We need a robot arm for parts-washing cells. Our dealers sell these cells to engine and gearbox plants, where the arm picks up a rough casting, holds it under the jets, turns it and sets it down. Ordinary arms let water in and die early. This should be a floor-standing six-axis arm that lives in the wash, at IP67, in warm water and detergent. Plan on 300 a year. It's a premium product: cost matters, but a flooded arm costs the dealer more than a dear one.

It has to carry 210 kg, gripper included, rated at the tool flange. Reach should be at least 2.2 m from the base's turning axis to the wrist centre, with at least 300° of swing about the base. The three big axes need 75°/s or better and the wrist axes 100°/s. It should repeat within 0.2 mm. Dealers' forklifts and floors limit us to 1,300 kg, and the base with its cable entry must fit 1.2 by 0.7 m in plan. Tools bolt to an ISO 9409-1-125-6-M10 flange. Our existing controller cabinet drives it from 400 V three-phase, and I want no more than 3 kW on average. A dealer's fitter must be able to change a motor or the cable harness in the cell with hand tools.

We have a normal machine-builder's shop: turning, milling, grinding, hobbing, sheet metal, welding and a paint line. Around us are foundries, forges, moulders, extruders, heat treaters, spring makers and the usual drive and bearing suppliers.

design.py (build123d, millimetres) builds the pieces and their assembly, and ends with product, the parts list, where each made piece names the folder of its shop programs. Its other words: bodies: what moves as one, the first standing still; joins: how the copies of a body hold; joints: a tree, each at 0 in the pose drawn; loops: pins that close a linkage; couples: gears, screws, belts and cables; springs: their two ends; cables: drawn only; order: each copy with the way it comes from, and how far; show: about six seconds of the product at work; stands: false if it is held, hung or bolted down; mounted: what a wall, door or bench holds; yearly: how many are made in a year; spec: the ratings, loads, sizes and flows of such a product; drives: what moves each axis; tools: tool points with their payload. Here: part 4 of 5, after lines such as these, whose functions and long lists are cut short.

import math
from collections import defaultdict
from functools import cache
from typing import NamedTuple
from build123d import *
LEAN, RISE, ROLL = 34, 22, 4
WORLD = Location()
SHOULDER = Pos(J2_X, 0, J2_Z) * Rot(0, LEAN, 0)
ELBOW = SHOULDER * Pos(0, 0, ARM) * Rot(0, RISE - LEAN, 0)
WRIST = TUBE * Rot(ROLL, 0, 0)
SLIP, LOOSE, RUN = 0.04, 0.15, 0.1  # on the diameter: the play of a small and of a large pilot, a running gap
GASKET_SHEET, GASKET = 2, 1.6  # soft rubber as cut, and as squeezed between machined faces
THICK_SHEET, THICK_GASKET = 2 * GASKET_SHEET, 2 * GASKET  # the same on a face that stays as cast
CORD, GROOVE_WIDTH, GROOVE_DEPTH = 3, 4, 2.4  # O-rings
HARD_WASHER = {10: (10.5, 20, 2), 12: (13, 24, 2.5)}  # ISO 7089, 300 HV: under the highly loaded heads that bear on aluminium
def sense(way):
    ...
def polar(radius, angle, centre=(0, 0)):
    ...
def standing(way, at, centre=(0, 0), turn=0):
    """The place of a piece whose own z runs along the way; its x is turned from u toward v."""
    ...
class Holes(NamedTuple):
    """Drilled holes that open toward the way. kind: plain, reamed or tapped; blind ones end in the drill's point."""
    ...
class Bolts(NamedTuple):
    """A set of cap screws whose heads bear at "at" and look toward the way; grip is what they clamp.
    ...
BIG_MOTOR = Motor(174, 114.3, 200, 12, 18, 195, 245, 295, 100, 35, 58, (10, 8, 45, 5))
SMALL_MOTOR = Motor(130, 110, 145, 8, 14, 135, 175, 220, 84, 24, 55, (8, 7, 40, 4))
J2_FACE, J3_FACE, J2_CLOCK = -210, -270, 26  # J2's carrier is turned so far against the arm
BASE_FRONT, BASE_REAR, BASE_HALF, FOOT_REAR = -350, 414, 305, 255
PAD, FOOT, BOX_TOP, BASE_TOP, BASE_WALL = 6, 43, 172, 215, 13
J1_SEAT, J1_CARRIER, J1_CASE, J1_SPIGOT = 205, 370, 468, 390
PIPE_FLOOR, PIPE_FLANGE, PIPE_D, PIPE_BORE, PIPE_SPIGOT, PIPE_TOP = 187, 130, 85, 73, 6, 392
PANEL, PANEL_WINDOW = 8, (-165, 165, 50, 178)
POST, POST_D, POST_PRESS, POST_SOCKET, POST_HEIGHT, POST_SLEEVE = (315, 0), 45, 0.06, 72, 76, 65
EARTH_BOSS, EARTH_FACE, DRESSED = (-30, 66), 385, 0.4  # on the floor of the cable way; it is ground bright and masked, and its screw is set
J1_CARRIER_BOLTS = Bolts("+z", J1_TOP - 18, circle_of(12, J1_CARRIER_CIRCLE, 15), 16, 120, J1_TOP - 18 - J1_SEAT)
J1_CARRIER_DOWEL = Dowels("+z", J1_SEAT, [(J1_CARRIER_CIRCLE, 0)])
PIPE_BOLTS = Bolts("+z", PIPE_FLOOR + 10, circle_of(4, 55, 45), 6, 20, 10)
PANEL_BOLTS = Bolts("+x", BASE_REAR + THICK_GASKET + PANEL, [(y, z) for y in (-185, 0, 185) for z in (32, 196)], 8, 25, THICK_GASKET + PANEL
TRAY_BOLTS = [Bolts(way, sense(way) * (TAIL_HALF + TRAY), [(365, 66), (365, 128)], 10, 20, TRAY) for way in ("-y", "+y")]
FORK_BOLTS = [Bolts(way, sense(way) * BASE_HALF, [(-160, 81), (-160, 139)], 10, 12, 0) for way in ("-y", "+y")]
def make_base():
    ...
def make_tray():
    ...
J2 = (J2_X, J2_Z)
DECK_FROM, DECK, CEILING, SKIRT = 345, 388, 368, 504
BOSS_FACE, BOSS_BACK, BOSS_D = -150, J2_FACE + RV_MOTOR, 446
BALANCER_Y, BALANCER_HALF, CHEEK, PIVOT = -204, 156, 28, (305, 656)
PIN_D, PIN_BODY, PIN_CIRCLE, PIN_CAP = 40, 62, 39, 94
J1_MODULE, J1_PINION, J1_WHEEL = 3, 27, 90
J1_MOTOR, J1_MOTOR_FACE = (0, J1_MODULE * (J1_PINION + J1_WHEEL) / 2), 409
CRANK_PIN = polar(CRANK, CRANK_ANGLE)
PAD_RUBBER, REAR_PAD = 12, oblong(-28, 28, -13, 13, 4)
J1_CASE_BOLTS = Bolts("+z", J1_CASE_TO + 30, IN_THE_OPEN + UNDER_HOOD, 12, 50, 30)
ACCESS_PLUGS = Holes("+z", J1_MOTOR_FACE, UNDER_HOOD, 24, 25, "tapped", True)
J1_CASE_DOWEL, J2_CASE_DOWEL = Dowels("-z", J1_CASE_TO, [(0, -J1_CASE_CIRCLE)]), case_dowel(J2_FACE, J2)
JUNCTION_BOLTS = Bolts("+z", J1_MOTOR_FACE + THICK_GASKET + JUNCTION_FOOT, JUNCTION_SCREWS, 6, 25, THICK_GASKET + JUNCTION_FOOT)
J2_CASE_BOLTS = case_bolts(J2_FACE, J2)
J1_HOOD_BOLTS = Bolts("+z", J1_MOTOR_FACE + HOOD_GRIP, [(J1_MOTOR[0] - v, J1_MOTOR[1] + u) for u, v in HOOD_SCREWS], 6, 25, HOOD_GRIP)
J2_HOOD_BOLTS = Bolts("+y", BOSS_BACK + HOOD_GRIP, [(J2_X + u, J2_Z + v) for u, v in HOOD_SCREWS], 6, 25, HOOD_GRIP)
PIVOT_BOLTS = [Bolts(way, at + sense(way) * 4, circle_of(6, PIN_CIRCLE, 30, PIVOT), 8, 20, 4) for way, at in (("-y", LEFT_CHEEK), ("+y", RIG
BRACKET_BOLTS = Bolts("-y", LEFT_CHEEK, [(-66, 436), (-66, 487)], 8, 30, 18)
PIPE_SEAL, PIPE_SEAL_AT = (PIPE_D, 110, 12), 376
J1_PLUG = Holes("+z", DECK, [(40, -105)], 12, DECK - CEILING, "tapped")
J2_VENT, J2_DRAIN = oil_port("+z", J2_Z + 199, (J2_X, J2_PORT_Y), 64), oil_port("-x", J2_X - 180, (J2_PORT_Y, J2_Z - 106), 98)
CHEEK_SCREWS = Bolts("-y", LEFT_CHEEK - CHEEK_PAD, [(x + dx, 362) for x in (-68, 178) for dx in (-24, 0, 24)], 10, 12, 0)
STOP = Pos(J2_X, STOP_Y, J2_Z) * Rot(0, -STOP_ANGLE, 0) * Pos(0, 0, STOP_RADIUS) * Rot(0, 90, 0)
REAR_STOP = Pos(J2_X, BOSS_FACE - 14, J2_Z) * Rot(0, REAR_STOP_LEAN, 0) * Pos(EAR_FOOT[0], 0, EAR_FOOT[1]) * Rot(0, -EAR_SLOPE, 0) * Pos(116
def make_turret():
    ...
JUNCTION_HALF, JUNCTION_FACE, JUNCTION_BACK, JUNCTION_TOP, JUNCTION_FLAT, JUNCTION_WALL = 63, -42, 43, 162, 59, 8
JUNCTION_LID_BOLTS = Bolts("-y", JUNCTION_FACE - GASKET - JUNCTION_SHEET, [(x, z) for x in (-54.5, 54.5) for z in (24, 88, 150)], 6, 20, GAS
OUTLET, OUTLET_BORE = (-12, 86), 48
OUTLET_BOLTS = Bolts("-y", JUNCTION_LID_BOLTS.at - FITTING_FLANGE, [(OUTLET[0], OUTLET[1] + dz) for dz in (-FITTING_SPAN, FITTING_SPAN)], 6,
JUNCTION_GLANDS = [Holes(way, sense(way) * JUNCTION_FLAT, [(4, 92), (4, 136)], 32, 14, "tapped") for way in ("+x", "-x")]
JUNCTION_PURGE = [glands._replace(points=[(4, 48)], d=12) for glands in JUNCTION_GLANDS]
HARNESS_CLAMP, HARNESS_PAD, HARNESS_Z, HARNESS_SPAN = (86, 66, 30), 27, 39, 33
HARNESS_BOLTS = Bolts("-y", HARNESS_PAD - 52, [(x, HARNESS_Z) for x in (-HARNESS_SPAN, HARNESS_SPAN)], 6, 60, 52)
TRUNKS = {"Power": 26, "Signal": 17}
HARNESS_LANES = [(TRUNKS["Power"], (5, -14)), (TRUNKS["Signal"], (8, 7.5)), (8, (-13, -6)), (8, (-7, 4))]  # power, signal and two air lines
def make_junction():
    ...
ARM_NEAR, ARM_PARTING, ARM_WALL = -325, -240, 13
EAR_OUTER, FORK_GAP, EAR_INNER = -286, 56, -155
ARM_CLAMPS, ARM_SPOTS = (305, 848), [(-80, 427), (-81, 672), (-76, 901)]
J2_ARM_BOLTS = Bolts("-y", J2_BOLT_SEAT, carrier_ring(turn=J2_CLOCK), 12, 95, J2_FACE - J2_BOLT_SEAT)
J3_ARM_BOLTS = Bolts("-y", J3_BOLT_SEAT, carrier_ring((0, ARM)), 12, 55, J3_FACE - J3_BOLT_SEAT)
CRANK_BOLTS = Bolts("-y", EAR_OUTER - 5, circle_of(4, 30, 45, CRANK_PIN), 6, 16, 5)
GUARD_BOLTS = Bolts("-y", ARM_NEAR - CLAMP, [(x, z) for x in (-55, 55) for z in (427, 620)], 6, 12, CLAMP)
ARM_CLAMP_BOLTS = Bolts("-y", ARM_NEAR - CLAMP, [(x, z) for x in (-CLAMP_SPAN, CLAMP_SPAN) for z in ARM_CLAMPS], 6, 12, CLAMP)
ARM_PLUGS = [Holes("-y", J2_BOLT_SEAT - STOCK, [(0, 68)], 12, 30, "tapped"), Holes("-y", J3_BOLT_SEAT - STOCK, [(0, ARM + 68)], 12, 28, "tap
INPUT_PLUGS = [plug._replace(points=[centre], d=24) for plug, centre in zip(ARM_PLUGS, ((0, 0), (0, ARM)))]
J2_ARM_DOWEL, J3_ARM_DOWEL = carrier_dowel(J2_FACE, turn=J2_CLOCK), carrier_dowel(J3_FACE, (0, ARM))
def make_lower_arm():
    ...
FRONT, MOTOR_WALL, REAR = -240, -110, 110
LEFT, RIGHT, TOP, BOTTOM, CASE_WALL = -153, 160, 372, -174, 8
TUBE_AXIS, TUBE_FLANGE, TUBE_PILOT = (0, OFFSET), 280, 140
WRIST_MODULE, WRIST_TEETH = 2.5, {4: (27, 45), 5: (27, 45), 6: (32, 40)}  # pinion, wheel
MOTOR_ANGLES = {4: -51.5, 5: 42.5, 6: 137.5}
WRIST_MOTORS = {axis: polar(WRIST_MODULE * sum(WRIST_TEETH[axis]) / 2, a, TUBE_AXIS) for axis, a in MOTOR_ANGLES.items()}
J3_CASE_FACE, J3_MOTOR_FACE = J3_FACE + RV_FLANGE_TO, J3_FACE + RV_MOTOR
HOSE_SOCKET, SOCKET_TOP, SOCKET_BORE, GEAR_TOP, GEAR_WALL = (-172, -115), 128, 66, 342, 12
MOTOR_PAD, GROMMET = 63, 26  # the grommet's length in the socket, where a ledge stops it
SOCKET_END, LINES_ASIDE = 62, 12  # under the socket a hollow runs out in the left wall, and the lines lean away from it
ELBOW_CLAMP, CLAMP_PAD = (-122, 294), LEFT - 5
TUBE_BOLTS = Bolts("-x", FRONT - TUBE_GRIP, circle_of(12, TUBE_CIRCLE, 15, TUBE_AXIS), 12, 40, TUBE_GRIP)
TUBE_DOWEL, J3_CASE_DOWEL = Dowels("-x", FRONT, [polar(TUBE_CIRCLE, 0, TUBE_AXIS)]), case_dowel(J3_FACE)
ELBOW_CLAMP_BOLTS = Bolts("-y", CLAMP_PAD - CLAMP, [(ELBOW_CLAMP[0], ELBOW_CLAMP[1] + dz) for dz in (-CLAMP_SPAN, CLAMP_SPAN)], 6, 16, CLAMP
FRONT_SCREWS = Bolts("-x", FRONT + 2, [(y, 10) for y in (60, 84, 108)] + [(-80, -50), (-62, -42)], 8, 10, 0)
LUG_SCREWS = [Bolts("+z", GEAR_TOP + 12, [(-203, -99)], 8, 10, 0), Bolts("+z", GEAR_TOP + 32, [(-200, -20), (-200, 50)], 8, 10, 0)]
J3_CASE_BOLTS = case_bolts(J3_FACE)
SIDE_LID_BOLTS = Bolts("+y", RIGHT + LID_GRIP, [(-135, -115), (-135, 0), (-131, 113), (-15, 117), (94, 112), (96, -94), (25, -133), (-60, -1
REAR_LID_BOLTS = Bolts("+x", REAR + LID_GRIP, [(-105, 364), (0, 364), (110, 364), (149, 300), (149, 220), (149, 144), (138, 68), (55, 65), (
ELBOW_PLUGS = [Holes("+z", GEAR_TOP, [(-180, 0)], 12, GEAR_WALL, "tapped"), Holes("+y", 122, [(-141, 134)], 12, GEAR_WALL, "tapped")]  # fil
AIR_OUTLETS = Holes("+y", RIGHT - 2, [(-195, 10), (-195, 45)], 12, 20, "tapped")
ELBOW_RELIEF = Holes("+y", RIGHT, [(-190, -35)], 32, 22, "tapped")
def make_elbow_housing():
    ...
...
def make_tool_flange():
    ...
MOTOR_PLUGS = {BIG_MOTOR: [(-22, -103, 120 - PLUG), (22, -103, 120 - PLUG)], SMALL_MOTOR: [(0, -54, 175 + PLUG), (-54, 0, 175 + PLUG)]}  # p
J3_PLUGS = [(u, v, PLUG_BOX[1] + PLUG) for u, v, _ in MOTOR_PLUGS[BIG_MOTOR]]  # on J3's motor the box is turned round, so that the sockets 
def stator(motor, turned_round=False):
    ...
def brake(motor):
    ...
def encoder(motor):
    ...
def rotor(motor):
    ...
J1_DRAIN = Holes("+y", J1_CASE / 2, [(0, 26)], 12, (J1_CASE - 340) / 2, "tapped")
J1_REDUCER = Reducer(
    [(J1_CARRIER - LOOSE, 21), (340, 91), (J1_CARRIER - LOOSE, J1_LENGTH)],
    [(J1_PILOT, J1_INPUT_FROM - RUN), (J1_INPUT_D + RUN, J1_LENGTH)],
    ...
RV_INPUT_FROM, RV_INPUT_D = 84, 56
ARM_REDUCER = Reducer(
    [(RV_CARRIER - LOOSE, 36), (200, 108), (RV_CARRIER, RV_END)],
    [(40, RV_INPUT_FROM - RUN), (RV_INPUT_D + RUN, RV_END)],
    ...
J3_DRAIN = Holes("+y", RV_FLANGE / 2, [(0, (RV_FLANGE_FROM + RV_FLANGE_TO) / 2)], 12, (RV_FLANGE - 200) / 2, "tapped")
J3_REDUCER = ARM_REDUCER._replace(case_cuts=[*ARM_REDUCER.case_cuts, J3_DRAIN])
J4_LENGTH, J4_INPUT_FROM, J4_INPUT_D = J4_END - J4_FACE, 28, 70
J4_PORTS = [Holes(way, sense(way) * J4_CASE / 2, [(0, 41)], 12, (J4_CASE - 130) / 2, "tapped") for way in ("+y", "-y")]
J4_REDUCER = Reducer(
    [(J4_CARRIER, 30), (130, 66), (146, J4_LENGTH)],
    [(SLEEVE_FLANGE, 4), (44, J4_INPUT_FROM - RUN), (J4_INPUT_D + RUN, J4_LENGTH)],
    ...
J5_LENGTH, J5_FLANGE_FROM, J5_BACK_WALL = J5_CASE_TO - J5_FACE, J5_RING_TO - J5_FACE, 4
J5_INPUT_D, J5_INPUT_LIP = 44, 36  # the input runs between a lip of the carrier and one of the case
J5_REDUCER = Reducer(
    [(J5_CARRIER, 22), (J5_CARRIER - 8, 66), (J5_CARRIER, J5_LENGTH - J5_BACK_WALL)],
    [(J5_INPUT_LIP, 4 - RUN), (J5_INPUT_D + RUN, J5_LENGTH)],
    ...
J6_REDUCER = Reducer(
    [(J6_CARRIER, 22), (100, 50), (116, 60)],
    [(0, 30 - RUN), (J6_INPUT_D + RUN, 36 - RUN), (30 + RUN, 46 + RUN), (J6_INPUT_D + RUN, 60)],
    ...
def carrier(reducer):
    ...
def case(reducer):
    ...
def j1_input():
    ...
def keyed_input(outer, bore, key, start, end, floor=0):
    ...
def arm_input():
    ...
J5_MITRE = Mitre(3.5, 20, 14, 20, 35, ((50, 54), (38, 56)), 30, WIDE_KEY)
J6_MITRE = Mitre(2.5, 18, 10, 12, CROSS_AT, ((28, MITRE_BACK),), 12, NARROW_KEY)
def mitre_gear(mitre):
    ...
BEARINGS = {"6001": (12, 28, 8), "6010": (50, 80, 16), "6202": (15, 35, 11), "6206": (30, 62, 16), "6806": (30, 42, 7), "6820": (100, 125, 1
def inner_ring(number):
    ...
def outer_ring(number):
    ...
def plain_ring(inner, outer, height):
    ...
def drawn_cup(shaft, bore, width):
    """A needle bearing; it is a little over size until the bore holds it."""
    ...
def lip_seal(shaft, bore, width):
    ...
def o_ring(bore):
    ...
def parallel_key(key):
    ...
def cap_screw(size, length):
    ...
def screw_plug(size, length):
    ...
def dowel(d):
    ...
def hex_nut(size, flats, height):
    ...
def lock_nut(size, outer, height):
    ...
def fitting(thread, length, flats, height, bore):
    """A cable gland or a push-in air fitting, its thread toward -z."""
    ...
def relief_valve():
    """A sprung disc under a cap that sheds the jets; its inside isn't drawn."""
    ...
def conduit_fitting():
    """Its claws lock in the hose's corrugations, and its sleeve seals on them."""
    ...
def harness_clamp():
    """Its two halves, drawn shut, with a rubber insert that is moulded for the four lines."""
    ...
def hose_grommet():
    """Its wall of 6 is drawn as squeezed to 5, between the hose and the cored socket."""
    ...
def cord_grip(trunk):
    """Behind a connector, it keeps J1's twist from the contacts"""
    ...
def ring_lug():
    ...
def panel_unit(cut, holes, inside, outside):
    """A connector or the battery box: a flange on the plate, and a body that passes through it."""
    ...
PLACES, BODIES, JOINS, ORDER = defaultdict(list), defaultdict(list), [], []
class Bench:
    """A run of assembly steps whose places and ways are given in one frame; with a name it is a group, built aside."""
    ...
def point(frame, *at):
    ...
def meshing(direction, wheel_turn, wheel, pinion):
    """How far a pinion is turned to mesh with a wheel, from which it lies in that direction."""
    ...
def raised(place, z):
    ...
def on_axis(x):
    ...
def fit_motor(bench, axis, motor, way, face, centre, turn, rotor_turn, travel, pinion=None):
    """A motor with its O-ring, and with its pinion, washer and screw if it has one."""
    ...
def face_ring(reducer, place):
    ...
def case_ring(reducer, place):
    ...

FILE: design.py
GASKET_LIFT, THICK_LIFT = (GASKET - GASKET_SHEET) / 2, (THICK_GASKET - THICK_SHEET) / 2
END_WASHERS, PINION_SCREWS = {8: (9, 28, 3), 12: (13.5, 44, 4)}, {1: 40, 4: 60, 5: 30, 6: 20}
MOTORS, REDUCERS = {}, {}

# The base and J1.
floor = Bench(WORLD, "base")
floor.put("Base", WORLD)
floor.put(f"O-ring {PIPE_D + 1}", Pos(0, 0, PIPE_FLOOR - GROOVE_DEPTH / 2), "+z", 60)
floor.put("Cable pipe", Pos(0, 0, PIPE_AT), "+z", 60)
floor.screws(PIPE_BOLTS)
j1 = Pos(0, 0, J1_SEAT)
floor.dowels(J1_CARRIER_DOWEL, "Base-1")
floor.put(*face_ring(J1_REDUCER, j1), "+z", 220)
REDUCERS[1] = floor.unit([("J1 reducer carrier", j1), ("J1 reducer case", j1, "turret"), ("J1 reducer input", j1, "J1 wheel")], "+z", 220)
floor.screws(J1_CARRIER_BOLTS)
floor.put(*case_ring(J1_REDUCER, j1), "+z", 160, "turret")
Bench(j1, "turret").plugs(J1_DRAIN)
floor.put("J1 wheel", Pos(0, 0, J1_WHEEL_AT), "+z", 90, "J1 wheel")
floor.screws(J1_WHEEL_BOLTS._replace(at=J1_WHEEL_AT + J1_WHEEL_BOLTS.at), "J1 wheel")
# The 6820 is pressed on by its inner ring. The turret slips over it, and retaining compound sets the outer ring where the reducer puts it.
_, bonded_ring = floor.bearing("6820", Pos(0, 0, CEILING - 6), "+z", 60, ("J1 wheel", "J1 wheel-1"), ("turret", None))
JOINS.append([bonded_ring, "Turret-1", "glue"])
floor.put("Pipe liner", Pos(0, 0, LINER_AT), "+z", 260, pressed="Cable pipe-1")
JOINS.append([floor.put("Stop bush", Pos(*POST, BASE_TOP - POST_SOCKET), "+z", 90), "Base-1", "glue"])
floor.put("J1 stop", Pos(*POST, BASE_TOP - POST_SOCKET), "+z", 90, pressed="Stop bush-1")
floor.put("Stop sleeve", Pos(*POST, BASE_TOP), "+z", 90, pressed="J1 stop-1")

panel = Bench(WORLD, "base", "connector panel")
plate_face = PANEL_BOLTS.at
panel.put("Connector plate", standing("+x", plate_face - PANEL))
for kind, centre in zip(TRUNKS, SOCKETS):
    panel.unit([(f"{kind} connector", standing("+x", plate_face, centre)), (f"{kind} cable clamp", standing("-x", plate_face - SOCKET_DEPTH, centre))], "+x", 60)
panel.put("Battery box", standing("+x", plate_face, BATTERY), "+x", 80)
panel.screws(Bolts("+x", plate_face + 4, SOCKET_SCREWS, 4, 10, 4))

panel.thread_in("Air fitting", Holes("+x", plate_face, AIR_INLETS, 12, PANEL))
panel.thread_in("Purge fitting", Holes("+x", plate_face, [PURGE_INLET], 10, PANEL))
panel.thread_in("Relief valve", Holes("+x", plate_face, [RELIEF], 32, PANEL))
for bench, way, earth in ((panel, "-x", standing("-x", plate_face - PANEL, EARTH, 90)), (floor, "+x", standing("+x", EARTH_FACE, EARTH_BOSS, 270))):
    bench.put("Lock washer", earth, way, 20)
    bench.put("Earth lug", raised(earth, LOCK_WASHER[2]), way, 20)
    bench.put("Earth screw", raised(earth, LOCK_WASHER[2] + LUG), way, 30)
floor.put("Panel gasket", standing("+x", BASE_REAR + THICK_LIFT), "+x", 40)
floor.take(panel, "+x", 100)
floor.screws(PANEL_BOLTS)
floor.put("Tray", WORLD, "+x", 200)
for bolts in TRAY_BOLTS + FORK_BOLTS:
    floor.screws(bolts)

turret = Bench(WORLD, "turret", "turret")
turret.put("Turret", WORLD)
turret.dowels(J1_CASE_DOWEL, "Turret-1")
turret.put("Lip seal 85", Pos(0, 0, PIPE_SEAL_AT), "-z", 140, pressed="Turret-1")
turret.plugs(J1_PLUG, J2_VENT[0], J2_DRAIN[0])
turret.screws(CHEEK_SCREWS)
swing = Bench(WORLD, "turret")
swing.take(turret, "+z", 200)
swing.screws(J1_CASE_BOLTS, room=70)
swing.thread_in("Access plug", ACCESS_PLUGS)
JUNCTION = Pos(0, 0, J1_MOTOR_FACE + THICK_GASKET)
junction = Bench(JUNCTION, "turret", "junction")
junction.put("Junction", WORLD)
junction.put("Harness clamp", WORLD, "-y", 90)
junction.screws(HARNESS_BOLTS)
for glands, purge in zip(JUNCTION_GLANDS, JUNCTION_PURGE):
    junction.glands(glands)
    junction.thread_in("Air fitting", purge)
junction.put("Junction lid gasket", standing("-y", JUNCTION_FACE - GASKET_LIFT), "-y", 40)
junction.put("Junction lid", standing("-y", JUNCTION_FACE - GASKET), "-y", 40)
junction.screws(JUNCTION_LID_BOLTS)
outlet = standing("-y", JUNCTION_LID_BOLTS.at, OUTLET)
junction.put(f"O-ring {OUTLET_BORE + 4}", raised(outlet, GROOVE_DEPTH / 2), "-y", 30)
junction.put("Conduit fitting", outlet, "-y", 30)
junction.screws(OUTLET_BOLTS)
swing.put("Junction gasket", Pos(0, 0, J1_MOTOR_FACE + THICK_LIFT))
swing.round_the_corner((0, 0, 4), (0, 420, 0))
swing.take(junction)
swing.round_the_corner((0, 0, 4), (0, 420, 0))
swing.screws(JUNCTION_BOLTS)
swing.round_the_corner((0, 0, 200), (600, 0, 0))
fit_motor(swing, 1, BIG_MOTOR, "+z", J1_MOTOR_FACE, J1_MOTOR, 90, meshing(90, 0, J1_WHEEL, J1_PINION), 600, J1_DRIVER)
for piece, face in (("Stop pad", STOP), ("Rear stop pad", REAR_STOP)):
    JOINS.append([Bench(face, "turret").put(piece, Pos(0, 0, -PAD_RUBBER), "+z", 20), "Turret-1", "glue"])

# J2, the lower arm and the hoods.
j2, j2_case = standing("+y", J2_FACE), standing("+y", J2_FACE, J2)
swing.dowels(J2_CASE_DOWEL, "Turret-1")
swing.put(*case_ring(ARM_REDUCER, j2_case), "-y", 350)
REDUCERS[2] = swing.unit([("J2 reducer carrier", SHOULDER * Rot(0, -J2_CLOCK, 0) * j2, "lower arm"), ("J2 reducer case", j2_case), ("J2 reducer input", j2_case, "J2 rotor")], "-y", 350)
swing.screws(J2_CASE_BOLTS)
fit_motor(swing, 2, BIG_MOTOR, "+y", BOSS_BACK, J2, 180, 0, 450)
swing.screws(Bolts("-y", J2_FACE + RV_INPUT_FROM, [J2], 12, 40, 13), "J2 rotor", 100)
HOODS = [standing("+z", J1_MOTOR_FACE, J1_MOTOR, 90), standing("+y", BOSS_BACK, J2, 180)]
for seat, bolts in zip(HOODS, (J1_HOOD_BOLTS, J2_HOOD_BOLTS)):
    hood = Bench(seat, "turret")
    hood.put("Hood gasket", Pos(0, 0, GASKET_LIFT), "+z", 500)
    hood.put("Motor hood", Pos(0, 0, GASKET), "+z", 500)
    swing.screws(bolts)
    hood = hood.within(Pos(0, 0, GASKET))
    hatch = Bench(hood.frame, "turret", f"gland plate {len(PLACES['Motor hood'])}")
    hatch.put("Gland plate", standing("-y", HATCH - GASKET))
    hatch.glands(HOOD_GLANDS)
    hatch.thread_in("Air fitting", HOOD_PURGE)
    hood.put("Hatch gasket", standing("-y", HATCH - GASKET_LIFT), "-y", 30)
    hood.take(hatch, "-y", 30)
    hood.screws(HATCH_BOLTS)
    hood.plugs(HOOD_PLUG)

dowelled_arm = Bench(SHOULDER, "lower arm", "lower arm")
dowelled_arm.put("Lower arm", WORLD)
for dowels in (J2_ARM_DOWEL, J3_ARM_DOWEL):
    dowelled_arm.dowels(dowels, "Lower arm-1")
arm = Bench(SHOULDER, "lower arm")
arm.put(*face_ring(ARM_REDUCER, j2), "-y", 250)
arm.take(dowelled_arm)
swing.round_the_corner((0, -68, 0), (0, 0, 600))
arm.screws(J2_ARM_BOLTS)
arm.put("Hose guard", standing("-y", ARM_NEAR), "-y", 40)
arm.screws(GUARD_BOLTS)
arm.step([arm.copy("Hose clamp", standing("-y", ARM_NEAR, (0, z))) for z in ARM_CLAMPS], "-y", 40)
arm.screws(ARM_CLAMP_BOLTS)
arm.plugs(*ARM_PLUGS)
for input_plug in INPUT_PLUGS:
    arm.thread_in("Access plug", input_plug)

# The balancer is greased and closed in a press, with flange sealant under its plate and cap.
spring_pack = Bench(BALANCER, "balancer rod", "spring pack")
rod_at = DISC_AT + DISC_BOSS - ROD_TAIL
spring_pack.put("Balancer rod", Pos(0, 0, rod_at))
spring_pack.put("Spring disc", Pos(0, 0, DISC_AT - DISC), "-z", 80)
spring_pack.put("Nut M24", Pos(0, 0, DISC_AT - DISC + NUT_SUNK - 21.5), "-z", 50)
balancer = Bench(BALANCER, "balancer", "balancer")
balancer.put("Balancer shell", WORLD)
balancer.screws(SHELL_SCREWS)
for way in ("-y", "+y"):
    balancer.put("Needle bearing", standing(way, sense(way) * (SHELL_HALF - CUP_SUNK - 20)), way, 50, pressed="Balancer shell-1")
balancer.take(spring_pack, "+z", 500)
SPRINGS = [balancer.put(f"{name} spring", Pos(0, 0, DISC_AT), "+z", 600) for name in ("Outer", "Middle", "Inner")]
balancer.put("Balancer plate", WORLD, "+z", 220)
balancer.screws(END_BOLTS)
balancer.screws(PRESS_SCREWS)
balancer.put("Rod bush", Pos(0, 0, BUSH_BOLTS.at - ROD_BUSH.length), "+z", 220)
balancer.screws(BUSH_BOLTS)
balancer.put("Lip seal 40", Pos(0, 0, BUSH_BOLTS.at - ROD_SEAL[2]), "+z", 160, pressed="Rod bush-1")
EYE_AT = Pos(0, 0, rod_at + ROD_TAIL + ROD_BODY + EYE_REACH)
balancer.put("Rod eye", EYE_AT, "+z", 60, "balancer rod")
for way in ("-y", "+y"):
    balancer.put("Needle bearing", EYE_AT * standing(way, sense(way) * (EYE_WIDTH / 2 - 22)), way, 50, "balancer rod", "Rod eye-1")
balancer.put("Balancer cap", Pos(0, 0, CAP_BOLTS.at), "-z", 40)
balancer.screws(CAP_BOLTS)
Bench(BALANCER, "balancer").take(balancer, "-z", 900)
for k, bolts in enumerate(PIVOT_BOLTS, 1):
    pin = Bench(standing(bolts.way, bolts.at - sense(bolts.way) * PIVOT_PIN.length, PIVOT), "turret", f"pivot pin {k}")
    pin.put("Pivot pin", WORLD)
    pin.put("Pivot shim", Pos(0, 0, PIN_SHOULDER - PIVOT_SHIM[2]), "-z", 30)
    swing.take(pin, bolts.way, 64)
    swing.screws(bolts)
arm.put("Crank pin", standing("-y", EAR_INNER, CRANK_PIN), "-y", 300)
arm.screws(CRANK_BOLTS)
bracket = Bench(WORLD, "turret", "hose bracket")
bracket.put("Hose bracket", standing("-y", BRACKET_FACE))
bracket.put("Hose clamp", standing("+y", BRACKET_FACE, TURRET_CLAMP, 90), "+y", 30)
bracket.screws(TURRET_CLAMP_BOLTS)
swing.take(bracket)
swing.round_the_corner((-68, 0, 0), (0, -150, 0))
swing.screws(BRACKET_BOLTS)

# The elbow housing and J3.
elbow = Bench(ELBOW, "upper arm", "elbow")
elbow.put("Elbow housing", WORLD)
j3, j3_carrier = standing("+y", J3_FACE), Rot(0, LEAN - RISE, 0) * standing("+y", J3_FACE)
elbow.dowels(J3_CASE_DOWEL, "Elbow housing-1")
elbow.put(*case_ring(ARM_REDUCER, j3), "-y", 30)
REDUCERS[3] = elbow.unit([("J3 reducer carrier", j3_carrier, "lower arm"), ("J3 reducer case", j3), ("J3 reducer input", j3, "J3 rotor")], "-y", 100)
elbow.screws(J3_CASE_BOLTS)
elbow.put(*face_ring(ARM_REDUCER, j3_carrier), "-y", 30, "lower arm")
elbow.within(j3).plugs(J3_DRAIN)
elbow.plugs(*ELBOW_PLUGS)
elbow.put("Hose clamp", standing("-y", CLAMP_PAD, ELBOW_CLAMP, 90), "-y", 30)
for bolts in (ELBOW_CLAMP_BOLTS, FRONT_SCREWS, *LUG_SCREWS):
    elbow.screws(bolts)
elbow.put("Hose grommet", Pos(*HOSE_SOCKET, SOCKET_TOP - GROMMET), "+z", 40, pressed="Elbow housing-1")
elbow.thread_in("Air fitting", AIR_OUTLETS)
elbow.thread_in("Relief valve", ELBOW_RELIEF)
fit_motor(elbow, 3, BIG_MOTOR, "+y", J3_MOTOR_FACE, (0, 0), 90, 0, 400)
elbow.screws(Bolts("-y", J3_FACE + RV_INPUT_FROM, [(0, 0)], 12, 40, 13), "J3 rotor", 100)
upper = Bench(ELBOW, "upper arm")
upper.take(elbow, "+y", 400)
arm.screws(J3_ARM_BOLTS)


# The J5 and J6 shafts, with their mitre pinions, in the pinion sleeve.
inner = Bench(WRIST, "J6 shaft", "inner shaft")
inner.put("J6 shaft", on_axis(SHAFT_AT[6]))
inner.put("Thrust bearing", on_axis(MITRE_BACK), "-x", 40)
inner.key(on_axis(SHAFT_AT[6]), SHAFT_KEYWAYS[6][0])
inner.put("J6 mitre gear", on_axis(0), "-x", 40, pressed="J6 shaft-1")
shafts = Bench(WRIST, "J5 shaft", "wrist shafts")
shafts.put("J5 shaft", on_axis(SHAFT_AT[5]))
JOINS.append([shafts.put("Steady bush", on_axis(STEADY_AT), "+x", 470), "J5 shaft-1", "glue"])
for x in reversed(NOSE_NEEDLES_AT):
    shafts.put("Nose needle bearing", on_axis(x), "-x", 60, pressed="J5 shaft-1")
shafts.put("Tail needle bearing", on_axis(J5_SHAFT_END - TAIL_NEEDLE[2]), "+x", 60, pressed="J5 shaft-1")
# The 6206 is pressed into the sleeve by its outer ring, and then on to the shaft by its inner ring, while both lie open.
sleeve = Bench(WRIST, "wrist", "pinion sleeve")
sleeve.put("Pinion sleeve", on_axis(SLEEVE_FROM))
sleeve.bearing("6206", on_axis(SLEEVE_FROM + 2), "-x", 60, ("J5 shaft", "J5 shaft-1"), ("wrist", "Pinion sleeve-1"))
shafts.take(sleeve, "-x", 220)
shafts.key(on_axis(SHAFT_AT[5]), SHAFT_KEYWAYS[5][0])
shafts.round_the_corner((0, 8, 0), (-40, 0, 0))
shafts.put("J5 mitre gear", on_axis(0), "-x", 60, pressed="J5 shaft-1")
shafts.put("Lip seal 35", on_axis(SLEEVE_FROM + PINION_SLEEVE.length - SLEEVE_SEAL[2]), "+x", 750, "wrist", "Pinion sleeve-1")
shafts.take(inner, "-x", 980)

# The forearm with the J4 shaft and reducer, and the three wheels.
level = Rot(-ROLL, 0, 0)
forearm = Bench(WRIST, "J4 shaft", "forearm")
tube = forearm.within(level)
tube.body = "upper arm"
tube.put("Forearm", WORLD)
tube.put("Lip seal 55", on_axis(TUBE_SEALS_AT[0]), "-x", 60, pressed="Forearm-1")
tube.put("Lip seal 55", standing("-x", TUBE_SEALS_AT[1] + TUBE_SEAL[2]), "+x", 60, pressed="Forearm-1")
for bolts in TUBE_PAD_SCREWS:
    tube.screws(bolts)
outer = Bench(WRIST, "J4 shaft", "outer shaft")
outer.put("J4 shaft", on_axis(SHAFT_AT[4]))
outer.put("Shaft seal 35", on_axis(TAIL_SEAL_AT), "+x", 40, pressed="J4 shaft-1")
outer.bearing("6010", on_axis(TUBE_BACK - 16), "+x", 80, ("J4 shaft", "J4 shaft-1"), ("upper arm", "Forearm-1"))
outer.key(on_axis(SHAFT_AT[4]), SHAFT_KEYWAYS[4][0])
forearm.take(outer, "+x", 650)
tube.put("Bearing retainer", on_axis(TUBE_BACK), "+x", 70)
tube.screws(RETAINER_BOLTS)
forearm.key(on_axis(SHAFT_AT[4]), SHAFT_KEYWAYS[4][1])
forearm.put("J4 wheel", on_axis(WHEEL_AT[4]), "+x", 70)
forearm.put("Lock nut KM10", on_axis(WHEEL_AT[4] + WHEELS[4].blank.inner[0][1]), "+x", 30)
j4 = on_axis(J4_FACE)
tube.dowels(J4_CASE_DOWEL, "Forearm-1")
forearm.put(*case_ring(J4_REDUCER, j4), "-x", 60, "upper arm")
REDUCERS[4] = forearm.unit([("J4 reducer carrier", j4, "wrist"), ("J4 reducer case", level * j4, "upper arm"), ("J4 reducer input", j4)], "-x", 90)
tube.screws(J4_CASE_BOLTS)
tube.within(j4).plugs(*J4_PORTS)
forearm.take(shafts, "-x", 800)
forearm.bearing("6806", on_axis(WHEEL_AT[5] - BEARINGS["6806"][2]), "+x", 90, ("J5 shaft", "J5 shaft-1"), ("J4 shaft", None))
for axis, nut in ((5, "Lock nut KM6"), (6, "Thin nut M12")):
    body = f"J{axis} shaft"
    if axis == 6:
        forearm.put("Thrust washer", on_axis(WHEEL_AT[6] - TAIL_WASHER[2]), "+x", 60, body)
    forearm.key(on_axis(SHAFT_AT[axis]), SHAFT_KEYWAYS[axis][1], body)
    forearm.put(f"J{axis} wheel", on_axis(WHEEL_AT[axis]), "+x", 80, body, "J6 shaft-1" if axis == 6 else None)
    forearm.put(nut, on_axis(WHEEL_AT[axis] + WHEELS[axis].blank.length), "+x", 60, body)
upper.dowels(TUBE_DOWEL, "Elbow housing-1")
upper.put(f"O-ring {TUBE_PILOT + 1}", standing("+x", FRONT + GROOVE_DEPTH / 2, TUBE_AXIS), "-x", 30)
upper.take(forearm, "-x", 150)
upper.screws_from_the_side(TUBE_BOLTS, TUBE_AXIS)

WRIST_MOTOR_TURN = {4: 270, 5: 0, 6: 90}
for axis, centre in WRIST_MOTORS.items():
    fit_motor(upper, axis, SMALL_MOTOR, "+x", MOTOR_WALL, centre, WRIST_MOTOR_TURN[axis], meshing(MOTOR_ANGLES[axis], ROLL, *reversed(WRIST_TEETH[axis])), 400, PINIONS[axis])
upper.put("Rear gasket", standing("+x", REAR + GASKET_LIFT), "+x", 80)
upper.put("Rear lid", WORLD, "+x", 80)
upper.screws(REAR_LID_BOLTS)
upper.put("Side gasket", standing("-y", RIGHT + GASKET - GASKET_LIFT), "+y", 80)
upper.put("Side lid", WORLD, "+y", 80)
upper.screws(SIDE_LID_BOLTS)

# The wrist body and J5.
wrist = Bench(WRIST, "wrist")
body = Bench(WRIST, "wrist", "wrist body")
body.put("Wrist body", WORLD)
body.dowels(J4_CARRIER_DOWEL, "Wrist body-1")
# The 6910 shares the hand's tilting moment with the reducer. It is pressed in to depth by its outer ring; the cross sleeve slips into it later, with retaining compound.
bonded_ring, _ = body.bearing("6910", standing("+y", J5_FAR_BEARING), "+y", 180, ("hand", None), ("wrist", "Wrist body-1"))
JOINS.append([bonded_ring, "Cross sleeve-1", "glue"])
body.put("Lip seal 50", standing("-y", J5_FAR_SEAL), "-y", 60, pressed="Wrist body-1")  # its sprung lip faces the oil, its dust lip the jets
body.plugs(WRIST_PLUG)
body.put("Index plate", standing("-y", INDEX_FACE, INDEX), "-y", 20)
body.screws(INDEX_BOLTS)
wrist.put(*face_ring(J4_REDUCER, j4), "-x", 260)
wrist.take(body, "-x", 260)
wrist.screws_from_the_side(J4_CARRIER_BOLTS)
hand = Bench(WRIST, "hand")
hand.put("Bend housing", WORLD, "-x", 260)
j5_turn = 180 / J5_MITRE.count
j5_shaft_at = standing("+y", J5_SHAFT_AT, turn=j5_turn)
j5_drive = Bench(WRIST, "J5 input", "J5 input")
j5_drive.put("J5 input shaft", j5_shaft_at)
j5_drive.bearing("6010", standing("+y", J5_BEARING_AT), "+y", 80, ("J5 input", "J5 input shaft-1"), ("wrist", "Wrist body-1"))
for keyway in J5_SHAFT_KEYWAYS:
    j5_drive.key(j5_shaft_at, keyway)
j5_drive.put("J5 mitre gear", standing("+y", 0, turn=j5_turn), "-y", 60, pressed="J5 input shaft-1")
wrist.take(j5_drive, "+y", 180)
j5 = standing("+y", J5_FACE)
wrist.dowels(J5_CARRIER_DOWEL, "Wrist body-1")
hand.dowels(J5_CASE_DOWEL, "Bend housing-1")
wrist.put(*face_ring(J5_REDUCER, j5), "+y", 70)
REDUCERS[5] = wrist.unit([("J5 reducer carrier", j5), ("J5 reducer case", j5, "hand"), ("J5 reducer input", standing("+y", J5_FACE, turn=j5_turn), "J5 input")], "+y", 70)
wrist.screws(J5_CARRIER_BOLTS)
hand.put(*case_ring(J5_REDUCER, j5), "+y", 30)
hand.put("J5 cover", standing("+y", J5_CASE_TO), "+y", 30)
hand.screws(J5_CASE_BOLTS)
hand.plugs(J5_PLUG._replace(way="+y", at=J5_CASE_BOLTS.at))

# The J6 drive crosses the J5 axis, and runs down the side of the hand. The sleeves are bedded in flange sealant.
cross_turn = 180 / J6_MITRE.count
hand.put("Idler pin", standing("-y", CASE_INNER, (IDLER_X, 0)), "-y", 60, pressed="Bend housing-1")
hand.screws(IDLER_BOLTS)
for k, (x, bolts) in enumerate(zip((0, CROSS_X), CROSS_BOLTS), 1):
    body, shaft_copy, sleeve_copy = f"cross shaft {k}", f"Cross shaft-{k}", f"Cross sleeve-{k}"
    cartridge = Bench(WRIST, body, f"cross cartridge {k}")
    shaft_at = standing("-y", -CROSS_AT, (x, 0), cross_turn)
    cartridge.put("Cross shaft", shaft_at)
    cartridge.bearing("6202", raised(shaft_at, 19), "+y", 40, (body, shaft_copy), ("hand", sleeve_copy))
    cartridge.put("Cross sleeve", standing("-y", -CROSS_SLEEVE_AT, (x, 0)), "-y", 80, "hand")
    cartridge.bearing("6202", raised(shaft_at, 50), "-y", 40, (body, shaft_copy), ("hand", sleeve_copy))
    cartridge.put("Mitre shim", raised(shaft_at, MITRE_BACK - CROSS_AT), "+y", 40)
    for keyway in CROSS_KEYWAYS:
        cartridge.key(shaft_at, keyway)
    cartridge.put("J6 mitre gear", raised(shaft_at, -CROSS_AT), "+y", 40, pressed=shaft_copy)
    hand.take(cartridge, "-y", 110)
    hand.screws(bolts)
    hand.put("Cross gear", raised(shaft_at, CROSS_GEAR_AT - CROSS_AT), "-y", 50, body)
    hand.put("Thin nut M10", raised(shaft_at, CROSS_THREAD[2]), "-y", 30, body)
idler = Bench(WRIST, "idler", "idler")
idler_at = standing("-y", -CROSS_GEAR_AT - CROSS_GEAR.teeth.start, (IDLER_X, 0), meshing(180, cross_turn, SPUR_TEETH, SPUR_TEETH))
idler.put("Idler gear", idler_at)
idler_seats = ("hand", "Idler pin-1"), ("idler", "Idler gear-1")
idler.bearing("6001", idler_at, "+y", 30, *idler_seats)
idler.put("Idler shim", raised(idler_at, BEARINGS["6001"][2]), "-y", 30, "hand")
idler.bearing("6001", raised(idler_at, BEARINGS["6001"][2] + IDLER_SHIM[2]), "-y", 30, *idler_seats)
hand.take(idler, "-y", 50)
hand.put("Wrist gasket", standing("-y", CASE_FACE - GASKET_LIFT), "-y", 30)
hand.put("Wrist cover", standing("-y", CASE_FACE - GASKET), "-y", 30)
hand.screws(COVER_BOLTS)
hand.plugs(COVER_PLUGS._replace(way="-y", at=COVER_BOLTS.at))

j6 = on_axis(J6_FACE)
j6_unit = Bench(WRIST, "J6 input", "J6 reducer")
REDUCERS[6] = j6_unit.unit([("J6 reducer carrier", j6, "flange"), ("J6 reducer case", j6, "hand"), ("J6 reducer input", j6)])
# No press may bear on the reducer's own bearings: this gear slips on to its key, and retaining compound sets it against the shoulder.
JOINS.append([j6_unit.put("J6 mitre gear", standing("-x", CROSS_X), "+x", 40), "J6 reducer input-1", "glue"])
hand.dowels(J6_CASE_DOWEL, "Bend housing-1")
hand.put(*case_ring(J6_REDUCER, j6), "-x", 30)
hand.take(j6_unit, "-x", 70)
hand.screws(J6_CASE_BOLTS)
hand.plugs(*[port[0] for port in J6_PORTS])
flange = Bench(WRIST * standing("-x", J6_FACE), "flange", "tool flange")
flange.put("Tool flange", WORLD)

flange.dowels(FLANGE_DOWEL, "Tool flange-1")
hand.take(flange, "-x", 30)
hand.screws(FLANGE_BOLTS._replace(way="-x", at=J6_FACE - FLANGE_BOLTS.at), "flange")


# ---------------------------------------------------------------- cables and air lines
def run(body, frame, *points):
    return [(body, (frame * Pos(*p)).position) for p in points]


def cable(d, finish, *runs):
    """A cable through the points of its runs; at each it heads from the point before to the point after."""
    stations = [station for part in runs for station in part]
    ways = [(stations[min(k + 1, len(stations) - 1)][1] - at).normalized() if k == 0 else (at - stations[k - 1][1]).normalized() for k, (_, at) in enumerate(stations)]
    return {"d": d, "finish": finish, "through": [[body, list(at), list((ways[k] + ways[min(k + 1, len(ways) - 1)]).normalized())] for k, (body, at) in enumerate(stations)]}


def laid(d, finish, *runs):
    """A cable that goes straight between the points of its runs, and round each in a bend of three diameters."""
    bodies, corners = zip(*[station for part in runs for station in part])
    ways, radius = [(after - here).normalized() for here, after in zip(corners, corners[1:])], 3 * d + 1
    through = [(bodies[0], corners[0], ways[0])]
    for body, here, a, b in zip(bodies[1:], corners[1:], ways, ways[1:]):
        half = math.radians(a.get_angle(b)) / 2
        reach, middle = radius * math.tan(half), here + (b - a).normalized() * (radius / math.cos(half) - radius)
        through += [(body, here - a * reach, a), (body, middle, (a + b).normalized()), (body, here + b * reach, b)]
    return {"d": d, "finish": finish, "through": [[body, list(at), list(way)] for body, at, way in [*through, (bodies[-1], corners[-1], ways[-1])]]}


# The hose is corrugated conduit, locked in its fitting on the junction, and held by one clamp on the turret and one on the elbow housing,
# so that neither end moves. Its loop at the shoulder is longer than the 557 that J2 draws its two clamps apart.
HOSE_END, HOSE_Y, HOSE_Z = SOCKET_TOP - GROMMET - 7, ARM_NEAR - CLAMP_HEIGHT / 2, JUNCTION.position.Z + OUTLET[1]
TURRET_HOSE_Y, ELBOW_HOSE_Y = BRACKET_FACE + CLAMP_HEIGHT / 2, CLAMP_PAD - CLAMP_HEIGHT / 2
HOSE = [
    run("turret", WORLD, *[(OUTLET[0], y, HOSE_Z) for y in (OUTLET_BOLTS.at, -100)], (-14, -170, 478), (-20, -245, 472), (-55, -305, 480), *[(TURRET_CLAMP[0] + dx, TURRET_HOSE_Y, TURRET_CLAMP[1]) for dx in (26, -22)], (-224, -347, 502), (-274, -387, 552)),
    run("lower arm", SHOULDER, (34, -420, 20), (10, -408, 118), (2, -378, 210), (0, HOSE_Y + 8, ARM_CLAMPS[0]), (0, -293, 405), (0, -281, 470), (0, -281, 580), (0, -294, 642), (0, -330, 725), (0, HOSE_Y, 805), (1, HOSE_Y, ARM_CLAMPS[1] + 10), (28, -361, 962), (84, -362, 1046)),
    run("upper arm", ELBOW, (118, -363, 42), (137, -323, 134), (119, -244, 217), (49, -199, 279), (-31, -186, 297), *[(ELBOW_CLAMP[0] + dx, ELBOW_HOSE_Y, ELBOW_CLAMP[1]) for dx in (30, -14)], (-178, -182, 272), (-194, -168, 227), (-174, -124, 158), (*HOSE_SOCKET, SOCKET_TOP), (*HOSE_SOCKET, HOSE_END)),
]


# In the base the harness lies slack in a loop round the J1 axis, and then rises through the lined pipe to its clamp in the junction.
# So J1's 165 degrees each way are spread over 1650, at 100 degrees a metre, where torsion cable bears 180
LOOP_R, LOOP_Z, RISE_R, CLAMP_TOP = 210, 52, 100, HARNESS_Z + HARNESS_CLAMP[2] / 2


def base_line(k, finish, at, inside):
    """From the connector plate, round the loop, up the pipe and through the clamp."""
    d, (x, y) = HARNESS_LANES[k]
    way_in = [(PANEL_BOLTS.at - inside, *at), (372, *at), (335, *at), (225, -115 - x, 84 + y) if k < 2 else (240, -70 - x, 84 + y)]
    flat = [polar(LOOP_R + x, a) for a in range(-70, -181, -22)] + [polar(LOOP_R / 2 + x, a, (-LOOP_R / 2, RISE_R)) for a in range(180, 0, -36)]
    rise = [(x, *polar(RISE_R - y, a, (RISE_R, LOOP_Z + RISE_R))) for a in range(270, 179, -30)]
    return cable(d, finish, run("base", WORLD, *way_in, *[(*p, LOOP_Z + y) for p in flat], *rise, (x, y, PIPE_FLOOR + 20)), run("turret", JUNCTION, (x, y, -30), (x, y, CLAMP_TOP)))


def into_hose(k, d, finish, x, z):
    lane = HARNESS_LANES[k][1]
    return laid(d, finish, run("turret", JUNCTION, (*lane, CLAMP_TOP - 8), (OUTLET[0] + x, lane[1], OUTLET[1] + z), (OUTLET[0] + x, OUTLET_BOLTS.at - 10, OUTLET[1] + z)))


def turret_line(axis, k):
    """Out of the clamp, through a gland on the side of the junction and one in the hood's plate, to the motor's plug."""
    (u, v, z), (gland_u, gland_z), (y, up) = MOTOR_PLUGS[BIG_MOTOR][k], HOOD_GLANDS.points[k], JUNCTION_GLANDS[0].points[k]
    x, lane_y, level = *HARNESS_LANES[k][1], JUNCTION.position.Z + up
    way_there = {1: [(290 + 45 * k, y, level)], 2: [(-135 - 15 * k, y, level), (-175 - 20 * k, 18 * k, 412 - 6 * k)]}[axis]
    into_hood = [(gland_u, HOOD_GLANDS.at - {1: 104 + 45 * k, 2: 72 + 10 * k}[axis], gland_z + GASKET), (gland_u, v, gland_z + GASKET), (u, v, z)]
    return laid(LEADS[k], "black rubber", run("turret", JUNCTION, (x, (lane_y + y) / 2 - 2, CLAMP_TOP - 8), (x, y, up)), run("turret", WORLD, *way_there), run("turret", MOTORS[axis][1], *into_hood))


def purge_line(axis):
    """Beside the motor's cables, from the purged junction into the hood."""
    port, (u, z) = JUNCTION_PURGE[axis - 1], HOOD_PURGE.points[0]
    out = [(sense(port.way) * x, *port.points[0]) for x in (JUNCTION_FLAT - 8, {1: 250, 2: 105}[axis])]
    way_there = {1: [], 2: [(-150, 32, 420)]}[axis]
    return laid(8, "blue plastic", run("turret", JUNCTION, *out), run("turret", WORLD, *way_there), run("turret", MOTORS[axis][1], *[(u, HOOD_PURGE.at - beyond, z + GASKET) for beyond in (64, -8)]))


def earth_wire(k, lug, corner):
    """From a lug to the power connector's earth terminal."""
    y = SOCKETS[0][0] + 8 * k
    return laid(5, "green plastic", run("base", WORLD, lug, (corner[0], y, corner[1]), (405, y, 82)))


def into_socket(k):
    x, y = polar(19, 36 * k - 60, HOSE_SOCKET)
    return (x, y, HOSE_END + 10), (x, y + LINES_ASIDE, SOCKET_END)


def elbow_line(axis, k):
    """Out of the hose's end in the elbow housing, to the plug of one of its four motors."""
    lane = 2 * (axis - 3) + k
    plug = (J3_PLUGS if axis == 3 else MOTOR_PLUGS[SMALL_MOTOR])[k]
    if axis == 3:
        return cable(LEADS[k], "black rubber", run("upper arm", ELBOW, *into_socket(lane), (-172, -60, 20 - 40 * k), (-178, 70, 22 - 44 * k), (-146, 124, 22 - 44 * k)), run("upper arm", MOTORS[3][1], (*plug[:2], plug[2] + 24), plug))
    y, z = -30 - 11 * (lane - 2), 190 - 6 * lane
    plug_y, plug_z = point(ELBOW.inverse() * MOTORS[axis][1], *plug)[1:]
    way_there = [(-135, y - 30, 28), (-100, y - 10, 75), (-70, y, z - 15), (0, y, z), (75, y, z), (REAR + 6, (y + plug_y) / 2, (z + plug_z) / 2)]
    return cable((9, 6)[k], "black rubber", run("upper arm", ELBOW, *into_socket(lane), *way_there), run("upper arm", MOTORS[axis][1], (*plug[:2], plug[2] + 14), plug))


def air_line(k):
    x, z = AIR_OUTLETS.points[k]
    return cable(8, "blue plastic", run("upper arm", ELBOW, *into_socket(8 + k), (x, -70, z - 10), (x, 40, z), (x, AIR_OUTLETS.at - 8, z)))


def copies(piece, shape):
    return [place * shape for place in PLACES[piece]]


if __name__ == "__main__":
    assembly = Compound(
        children=[
            *copies("Base", make_base()),  # Base
            *copies("Cable pipe", make_cable_pipe()),  # Cable pipe
            *copies("J1 wheel", make_j1_wheel()),  # J1 wheel
            *copies("J1 stop", make_j1_stop()),  # J1 stop
            *copies("Stop bush", make_stop_bush()),  # Stop bush
            *copies("Pipe liner", make_pipe_liner()),  # Pipe liner
            *copies("Connector plate", make_connector_plate()),  # Connector plate
            *copies("Panel gasket", make_panel_gasket()),  # Panel gasket
            *copies("Tray", make_tray()),  # Tray
            *copies("Turret", make_turret()),  # Turret
            *copies("J1 pinion", make_j1_pinion()),  # J1 pinion
            *copies("Stop pad", make_stop_pad()),  # Stop pad
            *copies("Rear stop pad", make_rear_stop_pad()),  # Rear stop pad
            *copies("Junction", make_junction()),  # Junction
            *copies("Junction gasket", make_junction_gasket()),  # Junction gasket
            *copies("Junction lid", make_junction_lid()),  # Junction lid
            *copies("Junction lid gasket", make_junction_lid_gasket()),  # Junction lid gasket
            *copies("Gland plate", make_gland_plate()),  # Gland plate
            *copies("Hatch gasket", make_hatch_gasket()),  # Hatch gasket
            *copies("Index plate", make_index_plate()),  # Index plate
            *copies("Hood gasket", make_hood_gasket()),  # Hood gasket
            *copies("Motor hood", make_motor_hood()),  # Motor hood
            *copies("Lower arm", make_lower_arm()),  # Lower arm
            *copies("Hose guard", make_hose_guard()),  # Hose guard
            *copies("Hose clamp", make_hose_clamp()),  # Hose clamp
            *copies("Balancer rod", make_balancer_rod()),  # Balancer rod
            *copies("Spring disc", make_spring_disc()),  # Spring disc
            *copies("Balancer shell", make_balancer_shell()),  # Balancer shell
            *copies("Outer spring", make_outer_spring()),  # Outer spring
            *copies("Middle spring", make_middle_spring()),  # Middle spring
            *copies("Inner spring", make_inner_spring()),  # Inner spring
            *copies("Balancer plate", make_balancer_plate()),  # Balancer plate
            *copies("Rod bush", make_rod_bush()),  # Rod bush
            *copies("Rod eye", make_rod_eye()),  # Rod eye
            *copies("Balancer cap", make_balancer_cap()),  # Balancer cap
            *copies("Pivot pin", make_pivot_pin()),  # Pivot pin
            *copies("Crank pin", make_crank_pin()),  # Crank pin
            *copies("Hose bracket", make_hose_bracket()),  # Hose bracket
            *copies("Elbow housing", make_elbow_housing()),  # Elbow housing
            *copies("J6 shaft", make_j6_shaft()),  # J6 shaft
            *copies("J5 shaft", make_j5_shaft()),  # J5 shaft
            *copies("Steady bush", make_steady_bush()),  # Steady bush
            *copies("Pinion sleeve", make_pinion_sleeve()),  # Pinion sleeve
            *copies("Forearm", make_forearm()),  # Forearm
            *copies("J4 shaft", make_j4_shaft()),  # J4 shaft
            *copies("Bearing retainer", make_bearing_retainer()),  # Bearing retainer
            *copies("J4 wheel", make_j4_wheel()),  # J4 wheel
            *copies("J5 wheel", make_j5_wheel()),  # J5 wheel
            *copies("J6 wheel", make_j6_wheel()),  # J6 wheel
            *copies("J4 pinion", make_j4_pinion()),  # J4 pinion
            *copies("J5 pinion", make_j5_pinion()),  # J5 pinion
            *copies("J6 pinion", make_j6_pinion()),  # J6 pinion
            *copies("Rear gasket", make_rear_gasket()),  # Rear gasket
            *copies("Rear lid", make_rear_lid()),  # Rear lid
            *copies("Side gasket", make_side_gasket()),  # Side gasket
            *copies("Side lid", make_side_lid()),  # Side lid
            *copies("Wrist body", make_wrist_body()),  # Wrist body
            *copies("Bend housing", make_bend_housing()),  # Bend housing
            *copies("J5 input shaft", make_j5_input_shaft()),  # J5 input shaft
            *copies("J5 cover", make_j5_cover()),  # J5 cover
            *copies("Idler pin", make_idler_pin()),  # Idler pin
            *copies("Cross shaft", make_cross_shaft()),  # Cross shaft
            *copies("Cross sleeve", make_cross_sleeve()),  # Cross sleeve
            *copies("Cross gear", make_cross_gear()),  # Cross gear
            *copies("Idler gear", make_idler_gear()),  # Idler gear
            *copies("Wrist gasket", make_wrist_gasket()),  # Wrist gasket
            *copies("Wrist cover", make_wrist_cover()),  # Wrist cover
            *copies("Tool flange", make_tool_flange()),  # Tool flange
            *copies("O-ring 86", o_ring(86)),  # O-ring 86
            *copies("Dowel 8x16", dowel(8)),  # Dowel 8x16
            *copies("Dowel 10x20", dowel(10)),  # Dowel 10x20
            *copies("Stop sleeve", plain_ring(POST_D - 1, POST_SLEEVE, POST_HEIGHT - 1)),  # Stop sleeve
            *copies("Access plug", screw_plug(24, 20)),  # Access plug
            *copies("Conduit fitting", conduit_fitting()),  # Conduit fitting
            *copies("Harness clamp", harness_clamp()),  # Harness clamp
            *copies("O-ring 52", o_ring(52)),  # O-ring 52
            *copies("O-ring 340", o_ring(340)),  # O-ring 340
            *copies("J1 reducer carrier", carrier(J1_REDUCER)),  # J1 reducer carrier
            *copies("J1 reducer case", case(J1_REDUCER)),  # J1 reducer case
            *copies("J1 reducer input", j1_input()),  # J1 reducer input
            *copies("O-ring 391", o_ring(391)),  # O-ring 391
            *copies("Oil plug M12", screw_plug(12, 12)),  # Oil plug M12
            *copies("Power connector", panel_unit(SOCKET_CUT, SOCKET_HOLES, SOCKET_DEPTH, 28)),  # Power connector
            *copies("Power cable clamp", cord_grip(TRUNKS["Power"])),  # Power cable clamp
            *copies("Signal connector", panel_unit(SOCKET_CUT, SOCKET_HOLES, SOCKET_DEPTH, 28)),  # Signal connector
            *copies("Signal cable clamp", cord_grip(TRUNKS["Signal"])),  # Signal cable clamp
            *copies("Battery box", panel_unit(BATTERY_CUT, BATTERY_HOLES, 60, 18)),  # Battery box
            *copies("Air fitting", fitting(12, 8, 17, 20, 8)),  # Air fitting
            *copies("Purge fitting", fitting(10, 8, 14, 18, 1)),  # Purge fitting
            *copies("Relief valve", relief_valve()),  # Relief valve
            *copies("Lock washer", plain_ring(*LOCK_WASHER)),  # Lock washer
            *copies("Earth lug", ring_lug()),  # Earth lug
            *copies("Earth screw", cap_screw(6, 8)),  # Earth screw
            *copies("Lip seal 85", lip_seal(*PIPE_SEAL)),  # Lip seal 85
            *copies("Bearing 6820 inner ring", inner_ring("6820")),  # Bearing 6820 inner ring
            *copies("Bearing 6820 outer ring", outer_ring("6820")),  # Bearing 6820 outer ring
            *copies("Large motor stator", stator(BIG_MOTOR)),  # Large motor stator
            *copies("J3 motor stator", stator(BIG_MOTOR, True)),  # J3 motor stator
            *copies("Large motor rotor", rotor(BIG_MOTOR)),  # Large motor rotor
            *copies("Large motor brake", brake(BIG_MOTOR)),  # Large motor brake
            *copies("Large motor encoder", encoder(BIG_MOTOR)),  # Large motor encoder
            *copies("O-ring 120", o_ring(120)),  # O-ring 120
            *copies("Washer M12", plain_ring(*END_WASHERS[12])),  # Washer M12
            *copies("O-ring 277", o_ring(277)),  # O-ring 277
            *copies("J2 reducer carrier", carrier(ARM_REDUCER)),  # J2 reducer carrier
            *copies("J2 reducer case", case(ARM_REDUCER)),  # J2 reducer case
            *copies("J2 reducer input", arm_input()),  # J2 reducer input
            *copies("Cable gland", fitting(32, 8, 38, 26, LEADS[0])),  # Cable gland
            *copies("Encoder cable gland", fitting(32, 8, 38, 26, LEADS[1])),  # Encoder cable gland
            *copies("O-ring 188", o_ring(188)),  # O-ring 188
            *copies("Nut M24", hex_nut(24, 36, 21.5)),  # Nut M24
            *copies("Needle bearing", drawn_cup(PIN_D, NEEDLE_D, 20)),  # Needle bearing
            *copies("Lip seal 40", lip_seal(*ROD_SEAL)),  # Lip seal 40
            *copies("Pivot shim", plain_ring(*PIVOT_SHIM)),  # Pivot shim
            *copies("J3 reducer carrier", carrier(J3_REDUCER)),  # J3 reducer carrier
            *copies("J3 reducer case", case(J3_REDUCER)),  # J3 reducer case
            *copies("J3 reducer input", arm_input()),  # J3 reducer input
            *copies("Hose grommet", hose_grommet()),  # Hose grommet
            *copies("Thrust bearing", plain_ring(THRUST[0] + SLIP, *THRUST[1:])),  # Thrust bearing
            *copies("Key 4x4", parallel_key(NARROW_KEY)),  # Key 4x4
            *copies("J6 mitre gear", mitre_gear(J6_MITRE)),  # J6 mitre gear
            *copies("Nose needle bearing", drawn_cup(*NOSE_NEEDLE)),  # Nose needle bearing
            *copies("Bearing 6206 inner ring", inner_ring("6206")),  # Bearing 6206 inner ring
            *copies("Bearing 6206 outer ring", outer_ring("6206")),  # Bearing 6206 outer ring
            *copies("Key 8x5", parallel_key(WIDE_KEY)),  # Key 8x5
            *copies("J5 mitre gear", mitre_gear(J5_MITRE)),  # J5 mitre gear
            *copies("Bearing 6010 inner ring", inner_ring("6010")),  # Bearing 6010 inner ring
            *copies("Bearing 6010 outer ring", outer_ring("6010")),  # Bearing 6010 outer ring
            *copies("Lock nut KM10", lock_nut(50, 70, 11)),  # Lock nut KM10
            *copies("O-ring 161", o_ring(161)),  # O-ring 161
            *copies("J4 reducer carrier", carrier(J4_REDUCER)),  # J4 reducer carrier
            *copies("J4 reducer case", case(J4_REDUCER)),  # J4 reducer case
            *copies("J4 reducer input", keyed_input(J4_INPUT_D, 50, WIDE_KEY, J4_INPUT_FROM, J4_LENGTH)),  # J4 reducer input
            *copies("Bearing 6806 inner ring", inner_ring("6806")),  # Bearing 6806 inner ring
            *copies("Bearing 6806 outer ring", outer_ring("6806")),  # Bearing 6806 outer ring
            *copies("Lock nut KM6", lock_nut(30, 45, 7)),  # Lock nut KM6
            *copies("Tail needle bearing", drawn_cup(*TAIL_NEEDLE)),  # Tail needle bearing
            *copies("Thrust washer", plain_ring(*TAIL_WASHER)),  # Thrust washer

            *copies("Lip seal 55", lip_seal(*TUBE_SEAL)),  # Lip seal 55
            *copies("Lip seal 35", lip_seal(*SLEEVE_SEAL)),  # Lip seal 35
            *copies("Shaft seal 35", plain_ring(TAIL_SEAL[0] - 0.2, TAIL_SEAL[1] + 0.1, TAIL_SEAL[2])),  # Shaft seal 35
            *copies("Hard washer M10", plain_ring(*HARD_WASHER[10])),  # Hard washer M10
            *copies("Hard washer M12", plain_ring(*HARD_WASHER[12])),  # Hard washer M12
            *copies("Thin nut M12", hex_nut(12, 18, 6)),  # Thin nut M12
            *copies("Thin nut M10", hex_nut(10, 16, 5)),  # Thin nut M10
            *copies("O-ring 141", o_ring(141)),  # O-ring 141
            *copies("Small motor stator", stator(SMALL_MOTOR)),  # Small motor stator
            *copies("Small motor rotor", rotor(SMALL_MOTOR)),  # Small motor rotor
            *copies("Small motor brake", brake(SMALL_MOTOR)),  # Small motor brake
            *copies("Small motor encoder", encoder(SMALL_MOTOR)),  # Small motor encoder
            *copies("O-ring 113", o_ring(113)),  # O-ring 113
            *copies("Washer M8", plain_ring(*END_WASHERS[8])),  # Washer M8
            *copies("Bearing 6910 inner ring", inner_ring("6910")),  # Bearing 6910 inner ring
            *copies("Bearing 6910 outer ring", outer_ring("6910")),  # Bearing 6910 outer ring
            *copies("Lip seal 50", lip_seal(CROSS_NOSE, J5_FAR_BORE, 5)),  # Lip seal 50
            *copies("O-ring 124", o_ring(124)),  # O-ring 124
            *copies("O-ring 145", o_ring(145)),  # O-ring 145
            *copies("J5 reducer carrier", carrier(J5_REDUCER)),  # J5 reducer carrier
            *copies("J5 reducer case", case(J5_REDUCER)),  # J5 reducer case
            *copies("J5 reducer input", keyed_input(J5_INPUT_D, 30, WIDE_KEY, 4, J5_LENGTH - J5_BACK_WALL)),  # J5 reducer input
            *copies("O-ring 163", o_ring(163)),  # O-ring 163
            *copies("Bearing 6202 inner ring", inner_ring("6202")),  # Bearing 6202 inner ring
            *copies("Bearing 6202 outer ring", outer_ring("6202")),  # Bearing 6202 outer ring
            *copies("Mitre shim", plain_ring(*MITRE_SHIM)),  # Mitre shim
            *copies("Idler shim", plain_ring(*IDLER_SHIM)),  # Idler shim
            *copies("Bearing 6001 inner ring", inner_ring("6001")),  # Bearing 6001 inner ring
            *copies("Bearing 6001 outer ring", outer_ring("6001")),  # Bearing 6001 outer ring
            *copies("Oil plug M8", screw_plug(8, 8)),  # Oil plug M8
            *copies("J6 reducer carrier", carrier(J6_REDUCER)),  # J6 reducer carrier
            *copies("J6 reducer case", case(J6_REDUCER)),  # J6 reducer case
